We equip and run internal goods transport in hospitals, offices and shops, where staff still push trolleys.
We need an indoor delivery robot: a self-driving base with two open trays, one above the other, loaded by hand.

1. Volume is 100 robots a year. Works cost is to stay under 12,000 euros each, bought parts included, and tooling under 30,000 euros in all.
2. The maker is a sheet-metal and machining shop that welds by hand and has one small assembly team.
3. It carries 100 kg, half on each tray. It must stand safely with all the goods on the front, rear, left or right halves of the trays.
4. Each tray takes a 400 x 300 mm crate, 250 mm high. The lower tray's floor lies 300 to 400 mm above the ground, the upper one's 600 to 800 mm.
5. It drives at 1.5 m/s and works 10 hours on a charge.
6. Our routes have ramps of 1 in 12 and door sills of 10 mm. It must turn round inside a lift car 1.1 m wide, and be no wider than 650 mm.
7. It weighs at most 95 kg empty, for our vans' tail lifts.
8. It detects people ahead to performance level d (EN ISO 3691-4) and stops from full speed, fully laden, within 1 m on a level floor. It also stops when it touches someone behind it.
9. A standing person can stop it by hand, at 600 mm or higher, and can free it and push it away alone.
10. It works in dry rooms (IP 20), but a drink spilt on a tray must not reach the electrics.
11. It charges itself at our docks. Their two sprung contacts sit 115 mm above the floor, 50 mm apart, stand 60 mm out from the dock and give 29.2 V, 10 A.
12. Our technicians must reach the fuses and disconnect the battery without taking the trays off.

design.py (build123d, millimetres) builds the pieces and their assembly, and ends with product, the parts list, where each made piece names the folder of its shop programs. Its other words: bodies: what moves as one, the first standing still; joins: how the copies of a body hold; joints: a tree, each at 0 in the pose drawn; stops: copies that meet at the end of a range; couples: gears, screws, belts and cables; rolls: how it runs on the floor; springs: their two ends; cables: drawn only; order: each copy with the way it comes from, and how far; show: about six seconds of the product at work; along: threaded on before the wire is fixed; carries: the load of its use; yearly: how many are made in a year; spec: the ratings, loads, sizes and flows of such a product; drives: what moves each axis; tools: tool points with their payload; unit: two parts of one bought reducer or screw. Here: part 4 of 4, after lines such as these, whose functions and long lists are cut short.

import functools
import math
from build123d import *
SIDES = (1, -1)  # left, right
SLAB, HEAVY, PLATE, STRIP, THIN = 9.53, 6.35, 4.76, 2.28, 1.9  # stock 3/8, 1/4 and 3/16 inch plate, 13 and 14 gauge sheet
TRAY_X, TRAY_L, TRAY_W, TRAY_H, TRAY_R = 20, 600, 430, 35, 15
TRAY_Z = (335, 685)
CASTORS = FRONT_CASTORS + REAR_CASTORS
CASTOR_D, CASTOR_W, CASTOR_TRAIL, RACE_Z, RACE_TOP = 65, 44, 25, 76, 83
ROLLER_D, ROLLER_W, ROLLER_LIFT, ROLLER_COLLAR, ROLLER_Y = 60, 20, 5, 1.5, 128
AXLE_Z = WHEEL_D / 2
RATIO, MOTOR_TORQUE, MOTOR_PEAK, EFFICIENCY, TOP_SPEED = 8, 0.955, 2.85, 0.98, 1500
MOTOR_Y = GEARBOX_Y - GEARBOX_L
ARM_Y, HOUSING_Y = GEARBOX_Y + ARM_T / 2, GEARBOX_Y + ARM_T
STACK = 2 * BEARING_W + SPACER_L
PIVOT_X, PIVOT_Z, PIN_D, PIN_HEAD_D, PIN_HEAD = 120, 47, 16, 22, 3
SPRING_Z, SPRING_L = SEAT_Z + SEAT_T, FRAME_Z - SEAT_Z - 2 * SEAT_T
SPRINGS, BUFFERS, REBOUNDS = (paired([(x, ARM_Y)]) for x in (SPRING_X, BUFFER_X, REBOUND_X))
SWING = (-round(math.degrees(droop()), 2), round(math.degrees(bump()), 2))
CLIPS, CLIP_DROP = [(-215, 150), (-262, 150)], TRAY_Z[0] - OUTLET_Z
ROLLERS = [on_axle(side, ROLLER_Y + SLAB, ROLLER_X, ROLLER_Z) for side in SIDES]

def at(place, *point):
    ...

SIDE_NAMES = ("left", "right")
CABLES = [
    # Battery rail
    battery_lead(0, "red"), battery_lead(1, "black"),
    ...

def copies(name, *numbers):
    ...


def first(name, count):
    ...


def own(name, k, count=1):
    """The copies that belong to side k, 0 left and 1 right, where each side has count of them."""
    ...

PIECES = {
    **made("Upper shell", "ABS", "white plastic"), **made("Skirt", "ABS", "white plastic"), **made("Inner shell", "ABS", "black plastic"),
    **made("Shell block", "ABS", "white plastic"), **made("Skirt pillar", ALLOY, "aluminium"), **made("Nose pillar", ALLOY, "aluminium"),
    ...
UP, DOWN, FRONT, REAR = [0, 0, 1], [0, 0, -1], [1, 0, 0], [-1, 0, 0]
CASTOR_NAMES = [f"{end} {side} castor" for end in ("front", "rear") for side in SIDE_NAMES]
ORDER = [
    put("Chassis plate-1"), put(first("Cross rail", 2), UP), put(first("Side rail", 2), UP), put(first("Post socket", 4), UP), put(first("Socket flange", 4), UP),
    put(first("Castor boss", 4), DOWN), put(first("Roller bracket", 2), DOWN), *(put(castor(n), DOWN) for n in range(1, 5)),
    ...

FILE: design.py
# Frame and trays are MIG and TIG welded, the bearers stitch welded, and the trays' seams ground flush; no bead is drawn
JOINS = [
    *([name, "Chassis plate-1", "weld"] for name in first("Post socket", 4) + first("Cross rail", 2) + first("Side rail", 2) + first("Castor boss", 4) + first("Roller bracket", 2)),
    *([f"Socket flange-{n}", f"Post socket-{n}", "weld"] for n in range(1, 5)),
    *([f"Cross rail-{(n + 1) // 2}", f"Post socket-{n}", "weld"] for n in range(1, 5)),
    *([side, cross, "weld"] for side in first("Side rail", 2) for cross in first("Cross rail", 2)),
    *([name, "Lower tray floor-1", "weld"] for name in ["Front rim-1", "Rear rim-1", *first("Side rim", 2), *first("Tray bearer", 2)]),
    *([name, "Upper tray floor-1", "weld"] for name in first("Upper rim", 2) + copies("Tray bearer", 3, 4) + ["Linked station-1", "Stop station-1", "Stop box-1"] + first("Lid pillar", 6)),
    ["Upper rim-1", "Upper rim-2", "weld"], *([name, "Upper tray floor-1", "glue"] for name in copies("Cable clip", 3, 4, 5)),
    *([f"Shell block-{n}", "Upper shell-1", "glue"] for n in range(1, 5)), *([f"Block insert-{n}", f"Shell block-{n}", "press"] for n in range(1, 5)),
    ["Battery pad-1", "Chassis plate-1", "glue"], ["Battery pad-2", "Chassis plate-1", "glue"], ["Bar pad-1", "Battery bar-1", "glue"], ["Bar pad-2", "Battery bar-1", "glue"],
    ["Safety controller-1", "DIN rail-1", "clamp"], *([name, "Lower tray floor-1", "glue"] for name in first("Cable clip", len(CLIPS))),
    *([name, "Deck-1", "glue"] for name in first("Drip sleeve", 4)), *([f"{side} corner safety edge-1", "Inner shell-1", "glue"] for side in ("Left", "Right")),
    *([name, "Upper shell-1", "press"] for name in first("Hatch nut", 2)), *([f"Rebound buffer-{n}", f"Rebound spacer-{n}", "press"] for n in (1, 2)),
    *([f"Fork pin-{n}", name, "press"] for n in range(1, 5) for name in ("Chassis plate-1", f"Pivot fork-{(n + 1) // 2}")),
    *([f"Pivot bush-{n}", f"Swing arm-{(n + 1) // 2}", "press"] for n in range(1, 5)),
    *([f"Bearing inner ring-{n}", f"Stub axle-{(n + 1) // 2}", "press"] for n in range(1, 5)),
    *(join for n in (1, 2) for join in (
        [f"Tyre-{n}", f"Wheel rim-{n}", "overmould"],
        [f"Housing circlip-{n}", f"Bearing housing-{n}", "snap"], [f"Axle circlip-{n}", f"Stub axle-{n}", "snap"])),
]

BODIES, JOINTS = {"frame": ["Chassis plate-1"]}, []
for k, name in enumerate(SIDE_NAMES):
    BODIES[f"{name} drive unit"] = [copy for piece, count in (
        ("Swing arm", 1), ("Pivot bush", 2), ("Spring seat", 1), ("Seat screw, thread lock", 1),
        ("Rebound spacer", 1), ("Rebound buffer", 1), ("Rebound washer", 1), ("Rebound screw, thread lock", 1),
        ("Gearbox", 1), ("Motor stator", 1), ("Motor brake", 1), ("Motor encoder", 1), ("Motor screw, thread lock", 4),
        ("Bearing housing", 1), ("Housing screw, thread lock", 4), ("Bearing outer ring", 2), ("Outer spacer", 1), ("Housing circlip", 1)) for copy in own(piece, k, count)]
    BODIES[f"{name} wheel"] = [copy for piece, count in (
        ("Tyre", 1), ("Wheel rim", 1), ("Wheel screw, thread lock", 6), ("Stub axle", 1), ("Bearing inner ring", 2), ("Inner spacer", 1), ("Axle circlip", 1),
        ("Gearbox carrier", 1), ("Shaft key", 1)) for copy in own(piece, k, count)]
    BODIES[f"{name} rotor"] = own("Motor rotor", k) + own("Gearbox sun", k) + [f"Shaft key-{k + 3}"]
    BODIES[f"{name} sill roller"] = own("Sill roller", k)
    JOINTS += [  # an arm follows a sill of 10 and the foot and crest of a ramp of 1 in 12
        {"name": f"{name} suspension", "type": "hinge", "on": "frame", "moves": f"{name} drive unit", "at": [PIVOT_X, SIDES[k] * ARM_Y, PIVOT_Z], "axis": [0, 1, 0], "range": list(SWING)},
        {"name": f"{name} wheel", "type": "hinge", "on": f"{name} drive unit", "moves": f"{name} wheel", "at": [0, SIDES[k] * (HOUSING_Y + STACK / 2), AXLE_Z], "axis": [0, 1, 0]},
        {"name": f"{name} rotor", "type": "hinge", "on": f"{name} drive unit", "moves": f"{name} rotor", "at": [0, SIDES[k] * MOTOR_Y, AXLE_Z], "axis": [0, 1, 0]},
        {"name": f"{name} sill roller", "type": "hinge", "on": "frame", "moves": f"{name} sill roller", "at": list(at(ROLLERS[k], 0, 0, ROLLER_W / 2)), "axis": [0, 1, 0]}]
for k, (name, (x, y)) in enumerate(zip(CASTOR_NAMES, CASTORS)):
    BODIES[f"{name} fork"], BODIES[f"{name} wheel"] = own("Castor fork", k), own("Castor wheel", k)
    JOINTS += [
        {"name": f"{name} swivel", "type": "hinge", "on": "frame", "moves": f"{name} fork", "at": [x, y, RACE_Z], "axis": UP},
        {"name": f"{name} wheel", "type": "hinge", "on": f"{name} fork", "moves": f"{name} wheel", "at": [x - CASTOR_TRAIL, y, CASTOR_D / 2], "axis": [0, 1, 0]}]

PAYLOAD = 100
TRAYS = list(zip(("Lower tray floor-1", "Upper tray floor-1"), TRAY_Z))

product = {
    "name": "Indoor logistics delivery robot",
    "yearly": 100,
    "pieces": PIECES,
    "bodies": BODIES,
    "joins": JOINS,
    "joints": JOINTS,
    "stops": [{"joint": f"{name} suspension", "at": angle, "between": pair} for n, name in enumerate(SIDE_NAMES, 1)
              for angle, pair in zip(SWING, ([f"Rebound buffer-{n}", "Chassis plate-1"], [f"Swing arm-{n}", f"Rubber buffer-{n}"]))],
    "springs": [{"copy": f"Suspension spring-{k + 1}", "from": ["frame", [*SPRINGS[k], SPRING_Z + SPRING_L]], "to": [f"{name} drive unit", [*SPRINGS[k], SPRING_Z]]}
                for k, name in enumerate(SIDE_NAMES)],
    "couples": [{"follows": f"{name} rotor", "drive": f"{name} wheel", "ratio": RATIO, "between": [f"Gearbox sun-{k + 1}", f"Gearbox carrier-{k + 1}"], "unit": True} for k, name in enumerate(SIDE_NAMES)],
    "drives": [{"joint": f"{name} wheel", "by": [f"Motor stator-{k + 1}", f"Motor rotor-{k + 1}"], "rated": round(MOTOR_TORQUE * RATIO * EFFICIENCY, 1),
                "peak": round(MOTOR_PEAK * RATIO * EFFICIENCY, 1), "speed": round(math.degrees(TOP_SPEED / AXLE_Z)), "brake": True} for k, name in enumerate(SIDE_NAMES)],
    "rolls": {"along": FRONT, "wheels": [[f"{name} wheel", f"Tyre-{k + 1}"] for k, name in enumerate(SIDE_NAMES)] + [[f"{name} wheel", f"Castor wheel-{k + 1}"] for k, name in enumerate(CASTOR_NAMES)]},
    "tools": [{"on": tray, "at": [TRAY_X, 0, z + STRIP], "payload_kg": PAYLOAD / 2} for tray, z in TRAYS],
    "carries": [{"on": [tray], "newtons": round(PAYLOAD / 2 * 9.81)} for tray, _ in TRAYS],
    "cables": CABLES,
    "order": ORDER,
    "show": [
        {"move": {"roll": 600}, "seconds": 2},
        {"light": True, "seconds": 1},
        {"move": {f"{name} swivel": 180 for name in CASTOR_NAMES}, "seconds": 1},
        {"move": {"roll": 0}, "seconds": 2},
    ],
    "spec": {"grams": 87000, "volts": 25.6, "watts": 120, "run_hours": 10, "ip": 20},
}
